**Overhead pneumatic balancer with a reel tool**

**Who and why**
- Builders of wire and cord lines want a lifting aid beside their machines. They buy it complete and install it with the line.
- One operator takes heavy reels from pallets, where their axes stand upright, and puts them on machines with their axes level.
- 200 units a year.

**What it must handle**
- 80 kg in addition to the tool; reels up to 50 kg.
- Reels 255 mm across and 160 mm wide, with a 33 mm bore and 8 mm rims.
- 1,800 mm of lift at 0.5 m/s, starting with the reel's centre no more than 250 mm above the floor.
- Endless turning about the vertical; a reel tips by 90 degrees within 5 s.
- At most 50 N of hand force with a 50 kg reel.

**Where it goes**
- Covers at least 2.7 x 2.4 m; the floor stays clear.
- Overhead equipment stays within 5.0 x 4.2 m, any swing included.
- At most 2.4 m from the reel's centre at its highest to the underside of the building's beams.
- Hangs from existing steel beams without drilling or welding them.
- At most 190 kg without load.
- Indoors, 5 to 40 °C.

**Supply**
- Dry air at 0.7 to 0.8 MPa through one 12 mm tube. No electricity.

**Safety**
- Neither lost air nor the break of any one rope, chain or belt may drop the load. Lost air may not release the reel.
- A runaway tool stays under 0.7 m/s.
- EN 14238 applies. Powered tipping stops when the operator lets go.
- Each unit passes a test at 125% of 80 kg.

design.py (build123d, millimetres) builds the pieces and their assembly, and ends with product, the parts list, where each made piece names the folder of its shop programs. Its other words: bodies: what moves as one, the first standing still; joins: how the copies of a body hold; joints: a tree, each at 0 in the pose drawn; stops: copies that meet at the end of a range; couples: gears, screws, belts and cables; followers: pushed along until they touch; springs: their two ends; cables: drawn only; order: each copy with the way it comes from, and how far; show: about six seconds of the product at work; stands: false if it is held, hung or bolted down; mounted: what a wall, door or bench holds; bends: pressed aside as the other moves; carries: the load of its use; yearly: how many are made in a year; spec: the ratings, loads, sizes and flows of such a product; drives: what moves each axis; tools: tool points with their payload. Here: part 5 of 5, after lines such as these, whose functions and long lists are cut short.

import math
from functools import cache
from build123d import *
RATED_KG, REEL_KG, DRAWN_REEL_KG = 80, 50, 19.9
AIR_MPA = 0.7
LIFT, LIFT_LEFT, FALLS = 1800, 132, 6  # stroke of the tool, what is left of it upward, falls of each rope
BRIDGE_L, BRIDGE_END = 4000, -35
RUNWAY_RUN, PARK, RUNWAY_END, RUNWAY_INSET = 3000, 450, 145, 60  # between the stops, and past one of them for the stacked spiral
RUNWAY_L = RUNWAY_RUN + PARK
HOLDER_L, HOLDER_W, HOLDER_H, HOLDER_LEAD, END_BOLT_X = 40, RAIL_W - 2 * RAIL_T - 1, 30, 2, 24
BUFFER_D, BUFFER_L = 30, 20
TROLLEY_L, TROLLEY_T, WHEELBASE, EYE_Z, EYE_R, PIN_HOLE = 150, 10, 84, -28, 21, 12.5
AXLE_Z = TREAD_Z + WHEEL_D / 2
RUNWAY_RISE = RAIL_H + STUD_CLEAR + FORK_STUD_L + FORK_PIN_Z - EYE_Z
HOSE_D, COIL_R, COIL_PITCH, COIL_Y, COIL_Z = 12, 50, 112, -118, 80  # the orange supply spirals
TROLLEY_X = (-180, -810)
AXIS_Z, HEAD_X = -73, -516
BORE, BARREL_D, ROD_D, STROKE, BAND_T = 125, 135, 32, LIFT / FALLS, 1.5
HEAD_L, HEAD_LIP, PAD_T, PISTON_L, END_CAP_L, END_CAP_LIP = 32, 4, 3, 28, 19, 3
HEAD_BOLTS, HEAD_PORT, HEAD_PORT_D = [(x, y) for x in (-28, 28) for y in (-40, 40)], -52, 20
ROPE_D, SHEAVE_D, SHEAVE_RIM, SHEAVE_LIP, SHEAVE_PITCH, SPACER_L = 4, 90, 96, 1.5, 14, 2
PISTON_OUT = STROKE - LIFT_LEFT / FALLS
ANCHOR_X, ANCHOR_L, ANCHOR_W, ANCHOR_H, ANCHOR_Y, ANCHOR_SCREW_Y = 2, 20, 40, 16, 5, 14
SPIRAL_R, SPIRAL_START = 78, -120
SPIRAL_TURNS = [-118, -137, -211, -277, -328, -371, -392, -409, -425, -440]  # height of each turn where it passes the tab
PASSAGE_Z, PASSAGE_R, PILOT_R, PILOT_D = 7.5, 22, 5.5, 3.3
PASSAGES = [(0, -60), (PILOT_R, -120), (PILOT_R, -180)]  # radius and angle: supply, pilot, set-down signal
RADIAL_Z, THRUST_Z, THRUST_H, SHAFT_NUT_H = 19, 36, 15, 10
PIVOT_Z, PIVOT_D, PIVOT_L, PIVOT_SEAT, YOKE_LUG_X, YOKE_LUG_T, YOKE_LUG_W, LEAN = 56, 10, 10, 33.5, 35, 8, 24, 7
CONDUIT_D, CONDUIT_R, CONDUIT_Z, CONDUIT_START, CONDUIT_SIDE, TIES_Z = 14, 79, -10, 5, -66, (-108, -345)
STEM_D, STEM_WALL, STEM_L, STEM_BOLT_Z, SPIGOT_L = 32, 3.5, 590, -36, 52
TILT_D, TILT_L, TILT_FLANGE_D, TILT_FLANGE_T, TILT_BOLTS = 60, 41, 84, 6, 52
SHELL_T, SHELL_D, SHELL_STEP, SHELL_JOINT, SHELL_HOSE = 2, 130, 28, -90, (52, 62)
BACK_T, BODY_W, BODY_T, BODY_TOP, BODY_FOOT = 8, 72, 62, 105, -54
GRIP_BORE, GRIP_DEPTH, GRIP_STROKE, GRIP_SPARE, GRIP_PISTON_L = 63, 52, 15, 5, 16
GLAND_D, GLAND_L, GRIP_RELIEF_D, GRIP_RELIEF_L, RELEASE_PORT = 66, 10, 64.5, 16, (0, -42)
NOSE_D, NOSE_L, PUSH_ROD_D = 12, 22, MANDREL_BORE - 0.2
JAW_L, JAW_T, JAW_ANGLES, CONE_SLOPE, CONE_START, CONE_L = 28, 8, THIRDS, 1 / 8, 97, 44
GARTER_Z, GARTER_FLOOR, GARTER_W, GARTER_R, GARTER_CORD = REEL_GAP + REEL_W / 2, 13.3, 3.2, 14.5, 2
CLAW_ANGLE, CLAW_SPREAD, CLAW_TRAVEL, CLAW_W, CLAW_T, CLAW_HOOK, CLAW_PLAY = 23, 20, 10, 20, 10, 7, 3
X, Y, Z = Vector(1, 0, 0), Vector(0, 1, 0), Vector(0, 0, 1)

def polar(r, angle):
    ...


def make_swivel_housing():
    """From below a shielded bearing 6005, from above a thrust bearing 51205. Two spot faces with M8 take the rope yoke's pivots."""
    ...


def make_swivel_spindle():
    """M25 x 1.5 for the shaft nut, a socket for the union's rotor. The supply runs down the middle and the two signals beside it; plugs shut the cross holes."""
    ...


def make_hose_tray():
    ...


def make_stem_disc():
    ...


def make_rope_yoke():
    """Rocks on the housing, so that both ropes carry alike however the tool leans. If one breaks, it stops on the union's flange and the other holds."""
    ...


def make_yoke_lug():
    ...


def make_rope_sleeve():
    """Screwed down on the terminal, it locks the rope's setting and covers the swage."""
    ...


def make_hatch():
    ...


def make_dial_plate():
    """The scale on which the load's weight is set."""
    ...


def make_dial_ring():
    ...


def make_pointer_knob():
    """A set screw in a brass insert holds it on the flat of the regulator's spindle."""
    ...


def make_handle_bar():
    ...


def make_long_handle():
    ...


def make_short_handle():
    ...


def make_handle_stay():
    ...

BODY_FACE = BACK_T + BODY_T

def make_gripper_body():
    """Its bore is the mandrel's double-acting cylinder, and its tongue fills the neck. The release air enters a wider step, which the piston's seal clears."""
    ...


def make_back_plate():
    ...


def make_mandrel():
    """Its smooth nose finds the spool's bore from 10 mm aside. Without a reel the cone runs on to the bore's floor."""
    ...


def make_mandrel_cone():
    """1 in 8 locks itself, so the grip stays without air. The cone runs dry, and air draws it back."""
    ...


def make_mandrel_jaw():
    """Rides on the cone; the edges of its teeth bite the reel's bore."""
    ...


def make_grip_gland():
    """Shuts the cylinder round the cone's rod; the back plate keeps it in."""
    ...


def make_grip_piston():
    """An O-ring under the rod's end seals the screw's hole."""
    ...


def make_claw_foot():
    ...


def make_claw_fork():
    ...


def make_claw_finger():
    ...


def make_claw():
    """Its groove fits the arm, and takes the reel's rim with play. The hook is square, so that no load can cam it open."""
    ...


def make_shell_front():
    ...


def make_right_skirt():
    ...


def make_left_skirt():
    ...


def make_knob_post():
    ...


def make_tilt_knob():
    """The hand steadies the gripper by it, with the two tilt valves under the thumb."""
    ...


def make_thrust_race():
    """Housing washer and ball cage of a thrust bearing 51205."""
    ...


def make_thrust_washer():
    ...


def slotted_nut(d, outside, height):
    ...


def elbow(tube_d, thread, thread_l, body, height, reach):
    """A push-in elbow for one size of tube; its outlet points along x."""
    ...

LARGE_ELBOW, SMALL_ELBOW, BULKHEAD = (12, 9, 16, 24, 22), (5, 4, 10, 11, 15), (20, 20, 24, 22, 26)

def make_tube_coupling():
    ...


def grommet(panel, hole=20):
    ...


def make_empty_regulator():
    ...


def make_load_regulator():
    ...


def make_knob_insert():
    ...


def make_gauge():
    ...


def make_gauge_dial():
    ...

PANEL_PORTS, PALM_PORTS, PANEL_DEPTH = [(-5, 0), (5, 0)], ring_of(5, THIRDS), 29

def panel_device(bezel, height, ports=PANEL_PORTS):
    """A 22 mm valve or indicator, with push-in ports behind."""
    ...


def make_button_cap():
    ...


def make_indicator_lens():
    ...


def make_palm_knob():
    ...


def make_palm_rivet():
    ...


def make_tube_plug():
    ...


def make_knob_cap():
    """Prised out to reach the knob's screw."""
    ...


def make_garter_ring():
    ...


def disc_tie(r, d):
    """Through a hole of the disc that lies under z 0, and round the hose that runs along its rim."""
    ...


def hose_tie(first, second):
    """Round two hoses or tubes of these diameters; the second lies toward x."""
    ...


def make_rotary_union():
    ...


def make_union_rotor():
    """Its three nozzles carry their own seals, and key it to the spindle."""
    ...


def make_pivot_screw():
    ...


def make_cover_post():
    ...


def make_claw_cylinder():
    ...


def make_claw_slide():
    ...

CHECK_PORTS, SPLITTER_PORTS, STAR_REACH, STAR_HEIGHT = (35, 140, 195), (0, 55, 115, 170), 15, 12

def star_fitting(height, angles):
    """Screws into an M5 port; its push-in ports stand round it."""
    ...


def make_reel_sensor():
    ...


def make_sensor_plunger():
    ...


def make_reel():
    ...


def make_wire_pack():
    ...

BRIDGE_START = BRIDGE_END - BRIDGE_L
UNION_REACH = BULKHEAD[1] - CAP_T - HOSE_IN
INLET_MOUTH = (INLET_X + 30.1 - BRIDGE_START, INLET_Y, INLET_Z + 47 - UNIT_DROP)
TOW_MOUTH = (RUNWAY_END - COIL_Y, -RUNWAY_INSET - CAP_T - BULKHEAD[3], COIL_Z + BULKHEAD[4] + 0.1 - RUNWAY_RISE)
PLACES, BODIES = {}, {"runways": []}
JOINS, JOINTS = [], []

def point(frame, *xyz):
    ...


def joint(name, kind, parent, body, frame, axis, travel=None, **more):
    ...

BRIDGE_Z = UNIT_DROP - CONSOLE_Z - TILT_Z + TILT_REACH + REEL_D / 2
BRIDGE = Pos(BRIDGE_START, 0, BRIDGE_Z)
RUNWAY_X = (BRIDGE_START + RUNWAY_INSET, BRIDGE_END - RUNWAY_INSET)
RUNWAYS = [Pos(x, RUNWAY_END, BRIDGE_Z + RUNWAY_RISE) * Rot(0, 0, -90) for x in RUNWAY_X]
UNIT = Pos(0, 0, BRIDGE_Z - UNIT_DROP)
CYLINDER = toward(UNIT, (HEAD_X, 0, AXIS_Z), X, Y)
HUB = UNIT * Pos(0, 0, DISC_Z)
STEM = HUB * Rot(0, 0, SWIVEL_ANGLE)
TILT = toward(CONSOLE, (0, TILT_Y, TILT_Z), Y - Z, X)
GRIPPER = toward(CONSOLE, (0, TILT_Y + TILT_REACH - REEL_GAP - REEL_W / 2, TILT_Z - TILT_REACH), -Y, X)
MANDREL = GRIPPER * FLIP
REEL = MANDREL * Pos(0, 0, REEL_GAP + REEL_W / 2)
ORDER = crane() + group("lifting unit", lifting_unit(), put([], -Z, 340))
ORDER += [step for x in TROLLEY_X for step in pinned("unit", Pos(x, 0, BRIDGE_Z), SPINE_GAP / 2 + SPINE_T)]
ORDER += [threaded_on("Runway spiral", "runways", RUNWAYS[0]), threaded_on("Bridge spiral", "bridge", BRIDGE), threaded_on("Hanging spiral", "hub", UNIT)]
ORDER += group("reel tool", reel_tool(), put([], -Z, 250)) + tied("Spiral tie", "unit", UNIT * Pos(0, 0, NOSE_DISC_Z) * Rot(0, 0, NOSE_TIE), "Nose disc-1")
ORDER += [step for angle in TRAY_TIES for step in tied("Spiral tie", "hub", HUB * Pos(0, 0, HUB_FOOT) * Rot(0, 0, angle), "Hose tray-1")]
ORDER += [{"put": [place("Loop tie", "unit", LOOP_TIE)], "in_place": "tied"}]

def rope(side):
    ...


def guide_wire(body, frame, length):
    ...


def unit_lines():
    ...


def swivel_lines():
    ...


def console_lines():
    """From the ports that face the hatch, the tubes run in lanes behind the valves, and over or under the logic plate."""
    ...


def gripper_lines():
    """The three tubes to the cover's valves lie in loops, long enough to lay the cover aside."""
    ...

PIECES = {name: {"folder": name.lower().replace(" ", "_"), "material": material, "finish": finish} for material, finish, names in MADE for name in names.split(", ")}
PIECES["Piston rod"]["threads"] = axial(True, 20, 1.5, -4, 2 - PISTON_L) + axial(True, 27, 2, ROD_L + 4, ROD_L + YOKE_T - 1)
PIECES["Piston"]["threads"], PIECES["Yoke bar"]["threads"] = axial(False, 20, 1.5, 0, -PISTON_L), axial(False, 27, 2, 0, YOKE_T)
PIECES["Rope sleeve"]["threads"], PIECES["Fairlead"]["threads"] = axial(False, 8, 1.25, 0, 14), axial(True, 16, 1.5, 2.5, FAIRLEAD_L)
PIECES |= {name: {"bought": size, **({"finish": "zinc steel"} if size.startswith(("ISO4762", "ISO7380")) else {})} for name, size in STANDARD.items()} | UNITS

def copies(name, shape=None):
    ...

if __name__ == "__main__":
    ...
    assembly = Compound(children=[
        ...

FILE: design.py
        *copies("Empty regulator", make_empty_regulator()),  # Empty regulator
        *copies("Regulator nut", slotted_nut(32, 40, 7)),  # Regulator nut
        *copies("Gauge", make_gauge()),  # Gauge
        *copies("Gauge dial", make_gauge_dial()),  # Gauge dial
        *copies("Gauge screw"),  # Gauge screw
        *copies("Nut M3"),  # Nut M3
        *copies("Load regulator", make_load_regulator()),  # Load regulator
        *copies("Dial plate", make_dial_plate()),  # Dial plate
        *copies("Dial ring", make_dial_ring()),  # Dial ring
        *copies("Dial screw"),  # Dial screw
        *copies("Pointer knob", make_pointer_knob()),  # Pointer knob
        *copies("Knob insert", make_knob_insert()),  # Knob insert
        *copies("Knob set screw"),  # Knob set screw
        *copies("Grip indicator", panel_device(28, 8)),  # Grip indicator
        *copies("Indicator lens", make_indicator_lens()),  # Indicator lens
        *copies("Panel nut", slotted_nut(22, 28, 5)),  # Panel nut
        *copies("Clamp button", panel_device(28, 13)),  # Clamp button
        *copies("Clamp button cap", make_button_cap()),  # Clamp button cap
        *copies("Release button", panel_device(28, 13)),  # Release button
        *copies("Release button cap", make_button_cap()),  # Release button cap
        *copies("Side screw"),  # Side screw
        *copies("Hatch", make_hatch()),  # Hatch
        *copies("Hatch screw"),  # Hatch screw
        *copies("Handle bar", make_handle_bar()),  # Handle bar
        *copies("Long handle", make_long_handle()),  # Long handle
        *copies("Short handle", make_short_handle()),  # Short handle
        *copies("Handle stay", make_handle_stay()),  # Handle stay
        *copies("Handle screw"),  # Handle screw
        *copies("Stay screw"),  # Stay screw
        *copies("Tube plug", make_tube_plug()),  # Tube plug
        *copies("Back plate", make_back_plate()),  # Back plate
        *copies("Mandrel", make_mandrel()),  # Mandrel
        *copies("Mandrel screw"),  # Mandrel screw
        *copies("Mandrel cone", make_mandrel_cone()),  # Mandrel cone
        *copies("Grip gland", make_grip_gland()),  # Grip gland
        *copies("Gland seal"),  # Gland seal
        *copies("Push rod seal"),  # Push rod seal
        *copies("Grip piston", make_grip_piston()),  # Grip piston
        *copies("Grip seal"),  # Grip seal
        *copies("Screw seal"),  # Screw seal
        *copies("Piston screw"),  # Piston screw
        *copies("Gripper body", make_gripper_body()),  # Gripper body
        *copies("Body screw"),  # Body screw
        *copies("Body bolt"),  # Body bolt
        *copies("Mandrel jaw", make_mandrel_jaw()),  # Mandrel jaw
        *copies("Grip check valve", star_fitting(26, CHECK_PORTS)),  # Grip check valve
        *copies("Release splitter", star_fitting(17, SPLITTER_PORTS)),  # Release splitter
        *copies("Reel sensor", make_reel_sensor()),  # Reel sensor
        *copies("Sensor plunger", make_sensor_plunger()),  # Sensor plunger
        *copies("Garter ring", make_garter_ring()),  # Garter ring
        *copies("Small elbow", elbow(6, *SMALL_ELBOW)),  # Small elbow
        *copies("Signal elbow", elbow(4, *SMALL_ELBOW)),  # Signal elbow
        *copies("Claw cylinder", make_claw_cylinder()),  # Claw cylinder
        *copies("Claw slide", make_claw_slide()),  # Claw slide
        *copies("Claw cylinder screw"),  # Claw cylinder screw
        *copies("Claw fork", make_claw_fork()),  # Claw fork
        *copies("Claw foot", make_claw_foot()),  # Claw foot
        *copies("Claw", make_claw()),  # Claw
        *copies("Claw screw"),  # Claw screw
        *copies("Foot screw"),  # Foot screw
        *copies("Claw finger", make_claw_finger()),  # Claw finger
        *copies("Neck screw"),  # Neck screw
        *copies("Neck bolt"),  # Neck bolt
        *copies("Shell front", make_shell_front()),  # Shell front
        *copies("Right skirt", make_right_skirt()),  # Right skirt
        *copies("Left skirt", make_left_skirt()),  # Left skirt
        *copies("Shell grommet", grommet(SHELL_T)),  # Shell grommet
        *copies("Tilt button", panel_device(28, 13)),  # Tilt button
        *copies("Tilt button cap", make_button_cap()),  # Tilt button cap
        *copies("Palm valve", panel_device(28, 5, PALM_PORTS)),  # Palm valve
        *copies("Palm knob", make_palm_knob()),  # Palm knob
        *copies("Palm rivet", make_palm_rivet()),  # Palm rivet
        *copies("Skirt screw"),  # Skirt screw
        *copies("Cover post", make_cover_post()),  # Cover post
        *copies("Knob post", make_knob_post()),  # Knob post
        *copies("Shell screw"),  # Shell screw
        *copies("Tilt knob", make_tilt_knob()),  # Tilt knob
        *copies("Knob screw"),  # Knob screw
        *copies("Knob cap", make_knob_cap()),  # Knob cap
        *copies("Swivel housing", make_swivel_housing()),  # Swivel housing
        *copies("Hose tray", make_hose_tray()),  # Hose tray
        *copies("Tray screw"),  # Tray screw
        *copies("Swivel spindle", make_swivel_spindle()),  # Swivel spindle
        *copies("Passage plug"),  # Passage plug
        *copies("Thrust race", make_thrust_race()),  # Thrust race
        *copies("Thrust washer", make_thrust_washer()),  # Thrust washer
        *copies("Rope yoke", make_rope_yoke()),  # Rope yoke
        *copies("Yoke lug", make_yoke_lug()),  # Yoke lug
        *copies("Pivot screw", make_pivot_screw()),  # Pivot screw
        *copies("Union screw"),  # Union screw
        *copies("Rotary union", make_rotary_union()),  # Rotary union
        *copies("Union rotor", make_union_rotor()),  # Union rotor
        *copies("Rope sleeve", make_rope_sleeve()),  # Rope sleeve
        *copies("Stem disc", make_stem_disc()),  # Stem disc
        *copies("Stem bolt"),  # Stem bolt
        *copies("Tube coupling", make_tube_coupling()),  # Tube coupling
        *copies("Hose tie", hose_tie(STEM_D, CONDUIT_D)),  # Hose tie
        *copies("Loop tie", hose_tie(CONDUIT_D, 10)),  # Loop tie
        *copies("Conduit tie", disc_tie(CONDUIT_R, CONDUIT_D)),  # Conduit tie
        *copies("Reel", make_reel()),  # Reel
        *copies("Wire pack", make_wire_pack()),  # Wire pack
        *copies("Spiral tie", disc_tie(SPIRAL_R, HOSE_D)),  # Spiral tie
    ])

STOP_GAP = HOLDER_L + BUFFER_L + TROLLEY_L / 2
BRIDGE_TRAVEL = [RUNWAY_END - RUNWAY_RUN + STOP_GAP, RUNWAY_END - STOP_GAP]
TROLLEY_TRAVEL = [BRIDGE_START + STOP_GAP - TROLLEY_X[1], BRIDGE_END - STOP_GAP - TROLLEY_X[0]]
PISTON_PULL = AIR_MPA * math.pi / 4 * (BORE**2 - ROD_D**2) * 0.95  # less the friction of the lip seals and the sheaves' ball bearings
GRIP_PULL = AIR_MPA * math.pi / 4 * (GRIP_BORE**2 - PUSH_ROD_D**2) * 0.9  # on its weaker side, less the friction of the O-rings
SMALL_JOINTS = JOINTS[:]
JOINTS.clear()
joint("bridge", "slide", "runways", "bridge", Pos(RUNWAY_X[1], 0, BRIDGE_Z + RUNWAY_RISE + AXLE_Z), Y, BRIDGE_TRAVEL)
joint("trolley", "slide", "bridge", "unit", Pos(sum(TROLLEY_X) / 2, 0, BRIDGE_Z + AXLE_Z), X, TROLLEY_TRAVEL)
joint("lift", "cord", "unit", "yoke", UNIT * Pos(0, ANCHOR_Y, AXIS_Z - SHEAVE_D / 2), -Z, [-LIFT_LEFT, LIFT - LIFT_LEFT])
joint("piston", "slide", "unit", "carriage", CYLINDER, Z, [PISTON_OUT - STROKE, PISTON_OUT])
joint("lean", "hinge", "yoke", "hub", HUB * Pos(0, 0, PIVOT_Z), X, [-LEAN, LEAN], holds_by="load")
# The spread of the ropes holds the hub with 0.2 N m at least, against 0.05 N m of drag in the union and bearings.
joint("swivel", "hinge", "hub", "tool", HUB * Pos(0, 0, RADIAL_Z), Z)
joint("tilt", "hinge", "tool", "gripper", TILT * Pos(0, 0, TILT_L / 2), Z, [0, 180])  # half a turn about the slanted axis tilts the reel by 90 degrees
# At 0 the reel's bore stops the jaws; the cone has GRIP_SPARE more to go.
joint("grip", "slide", "gripper", "cone", MANDREL, Z, [-GRIP_STROKE, 0])

product = {
    "name": "Overhead twin-rope pneumatic balancer with reel tool",
    "yearly": 200,
    "pieces": PIECES,
    "bodies": BODIES,
    # The rod's two threads and all screws that carry the load without a lock nut go in with thread locker, which no join names
    "joins": JOINS,
    "joints": JOINTS + SMALL_JOINTS,
    "stops": [{"joint": "bridge", "at": BRIDGE_TRAVEL[0], "between": ["Trolley plate-1", "Rail buffer-2"]}, {"joint": "bridge", "at": BRIDGE_TRAVEL[1], "between": ["Trolley plate-1", "Rail buffer-1"]},
              {"joint": "trolley", "at": TROLLEY_TRAVEL[0], "between": ["Trolley plate-3", "Rail buffer-5"]}, {"joint": "trolley", "at": TROLLEY_TRAVEL[1], "between": ["Trolley plate-4", "Rail buffer-6"]},
              {"joint": "piston", "at": PISTON_OUT - STROKE, "between": ["Piston-1", "Piston stop-1"]}, {"joint": "piston", "at": PISTON_OUT, "between": ["Piston-1", "Front pad-1"]},
              *[{"joint": "lean", "at": side * LEAN, "between": ["Rotary union-1", "Rope yoke-1"]} for side in (-1, 1)], {"joint": "tilt", "at": 0, "between": ["Stop plate-1", "Stop screw-1"]}],
    # Through the six falls of the pulley block.
    "couples": [{"follows": "lift", "drive": "piston", "ratio": FALLS, "cable": True}],
    "followers": [{"joint": f"jaw {k}", "between": [f"Mandrel jaw-{k}", "Mandrel cone-1"], "toward": -1} for k in (1, 2, 3)],
    "bends": [["Garter ring-1", f"Mandrel jaw-{k}"] for k in (1, 2, 3)],

    "springs": [{"copy": "Garter ring-1", **{end: [f"jaw {k}", point(MANDREL, *polar(GARTER_R, JAW_ANGLES[k - 1]), GARTER_Z)] for k, end in enumerate(("from", "to"), 1)}},
                {"copy": "Hanging spiral-1", "from": ["hub", point(UNIT, 0, 0, SPIRAL_TURNS[-1])], "to": ["unit", point(UNIT, 0, 0, SPIRAL_TURNS[0])]},
                {"copy": "Bridge spiral-1", "from": ["bridge", point(BRIDGE, UNION_REACH, COIL_Y, COIL_Z)], "to": ["unit", point(BRIDGE, INLET_MOUTH[0], COIL_Y, COIL_Z)]},
                {"copy": "Runway spiral-1", "from": ["runways", point(RUNWAYS[0], RUNWAY_L - UNION_REACH, COIL_Y, COIL_Z)], "to": ["bridge", point(RUNWAYS[0], TOW_MOUTH[0], COIL_Y, COIL_Z)]}],
    # There is no electricity. One supply: dry air at 0.7 to 0.8 MPa, 400 Nl/min at full speed, by a 12 mm tube at the runway's end.
    #   Supply: runway spiral, bridge spiral, shut-off valve, check valve, tank, filter. Shutting off lets the tank down through the regulators' bleed, or at once by its drain.
    #   Lift cylinder: filter, flow amplifier, 10 mm tube, blocking valve, flow fuse. It floats on 0.13 MPa empty, 0.39 with 50 kg and 0.54 with 80 kg.
    #   Holding: the blocking valve on the cylinder's port is open only while the watch valve passes it tank air, that is while the tank has 0.55 MPa and the amplifier 0.08.
    #     So a lost supply, a burst lift tube or a cut pilot tube locks the load. The flow fuse stops the tool at 0.6 m/s, up or down. The bleed screw lets a locked load down.
    #   Console: filter, hanging spiral, rotary union, conduit, manifold. The empty and the load regulator feed the selector, whose pilot returns the same way to the amplifier.
    #   Clamp: the black button sets the clamp valve. Its air passes the check valve to the mandrel, and the claws' springs shut them.
    #   Load pressure: the clamp air reaches the grip valve only through the reel sensor, and passes it only once the jaws have stalled at 0.4 MPa.
    #     Then it turns the indicator green and, through the unload valve, ramps the selector to the load regulator. Without a reel the tool stays on its empty balance.
    #   Release: while the red button is held, the unload valve ramps the selector back, and a hanging reel sinks until it stands. The pointer keeps its setting.
    #     The interlock valve resets the clamp valve only if the load sensor on the cylinder also reads under 0.14 MPa; it can't tell a reel under 3 kg from none.
    #     The sensor's signal passes the bottom valve, which the carriage shuts 2 mm short of the cylinder's stop, since that stop would carry a hanging reel.
    #     The sensor is fed from the blocking valve's pilot, so a locked load can't be released. The release air opens the check valve, draws the cone back and opens the claws.
    #   Without air the check valve, the self-locking cone and the claws each keep the reel.
    #   Tilt: the actuator turns one way while the gripper's button is held and the other way on its palm valve; let go, the tilt valve shuts both sides in. Six 4 mm tubes pass the hollow shaft.
    "cables": [rope(-1), rope(1), guide_wire("runways", RUNWAYS[0], RUNWAY_L), guide_wire("bridge", BRIDGE, BRIDGE_L), *unit_lines(), *swivel_lines(), *console_lines(), *gripper_lines()],
    # The piston's brake is the blocking valve on the cylinder's port.
    "drives": [{"joint": "piston", "by": ["Cylinder barrel-1", "Piston-1"], "rated": round(PISTON_PULL), "peak": round(PISTON_PULL * 0.8 / AIR_MPA), "speed": round(500 / FALLS), "brake": True},
               {"joint": "tilt", "by": ["Tilt actuator-1", "Vane shaft-1"], "rated": 8.5, "peak": 9.7, "speed": 60},
               {"joint": "grip", "by": ["Gripper body-1", "Grip piston-1"], "rated": round(GRIP_PULL), "peak": round(GRIP_PULL * 0.8 / AIR_MPA), "speed": 15},
               {"joint": "right claws", "by": ["Claw cylinder-1", "Claw slide-1"], "rated": 120, "peak": 140, "speed": 20},
               {"joint": "left claw", "by": ["Claw cylinder-2", "Claw slide-2"], "rated": 120, "peak": 140, "speed": 20}],
    "tools": [{"on": "Mandrel-1", "at": point(REEL, 0, 0, 0), "payload_kg": REEL_KG}],
    "order": ORDER,
    "show": [{"move": {"piston": 450 / FALLS, "trolley": -500}, "seconds": 1.5}, {"move": {"bridge": -500, "swivel": 90}, "seconds": 1.2}, {"move": {"tilt": 180}, "seconds": 1.5},
             {"move": {"piston": 960 / FALLS}, "seconds": 0.8}, {"move": {"grip": -GRIP_STROKE, "right claws": CLAW_TRAVEL, "left claw": CLAW_TRAVEL}, "seconds": 0.4},
             {"move": {"grip": 0, "right claws": 0, "left claw": 0}, "seconds": 0.4}, {"move": {"piston": 0, "trolley": 0, "bridge": 0, "swivel": 0, "tilt": 0}, "seconds": 2}],
    "carries": [{"on": ["Mandrel-1"], "newtons": round(REEL_KG * 9.81)}],
    "stands": False,
    "mounted": [f"Ceiling plate-{k}" for k in (1, 2, 3, 4)],
    "spec": {"grams": 162000, "loads": [{"in": "Cylinder barrel-1", "bar": 8}],
             "work": [{"drive": "piston", "by": "fluid", "out": "lift", "travel": LIFT, "newtons": round((RATED_KG - DRAWN_REEL_KG) * 9.81), "rated": round(PISTON_PULL)}],
             "flows": [{"of": "air", "bar": 8, "in": point(CYLINDER, 0, HEAD_PORT, -HEAD_L / 2), "out": point(CYLINDER, 0, -HEAD_PORT, -HEAD_L - PISTON_OUT / 2), "bore": 7},
                       *[{"of": "air", "bar": 8, "in": point(STEM, *polar(r, angle), RADIAL_Z), "out": point(STEM, *polar(PASSAGE_R, angle), PASSAGE_Z - 1), "bore": 2}
                         for r, angle in PASSAGES],
                       {"of": "air", "bar": 8, "in": point(GRIPPER, *RELEASE_PORT, BODY_FACE - 10), "out": point(GRIPPER, 0, GRIP_BORE / 3, BACK_T + GRIP_RELIEF_L), "bore": 2}]},
}
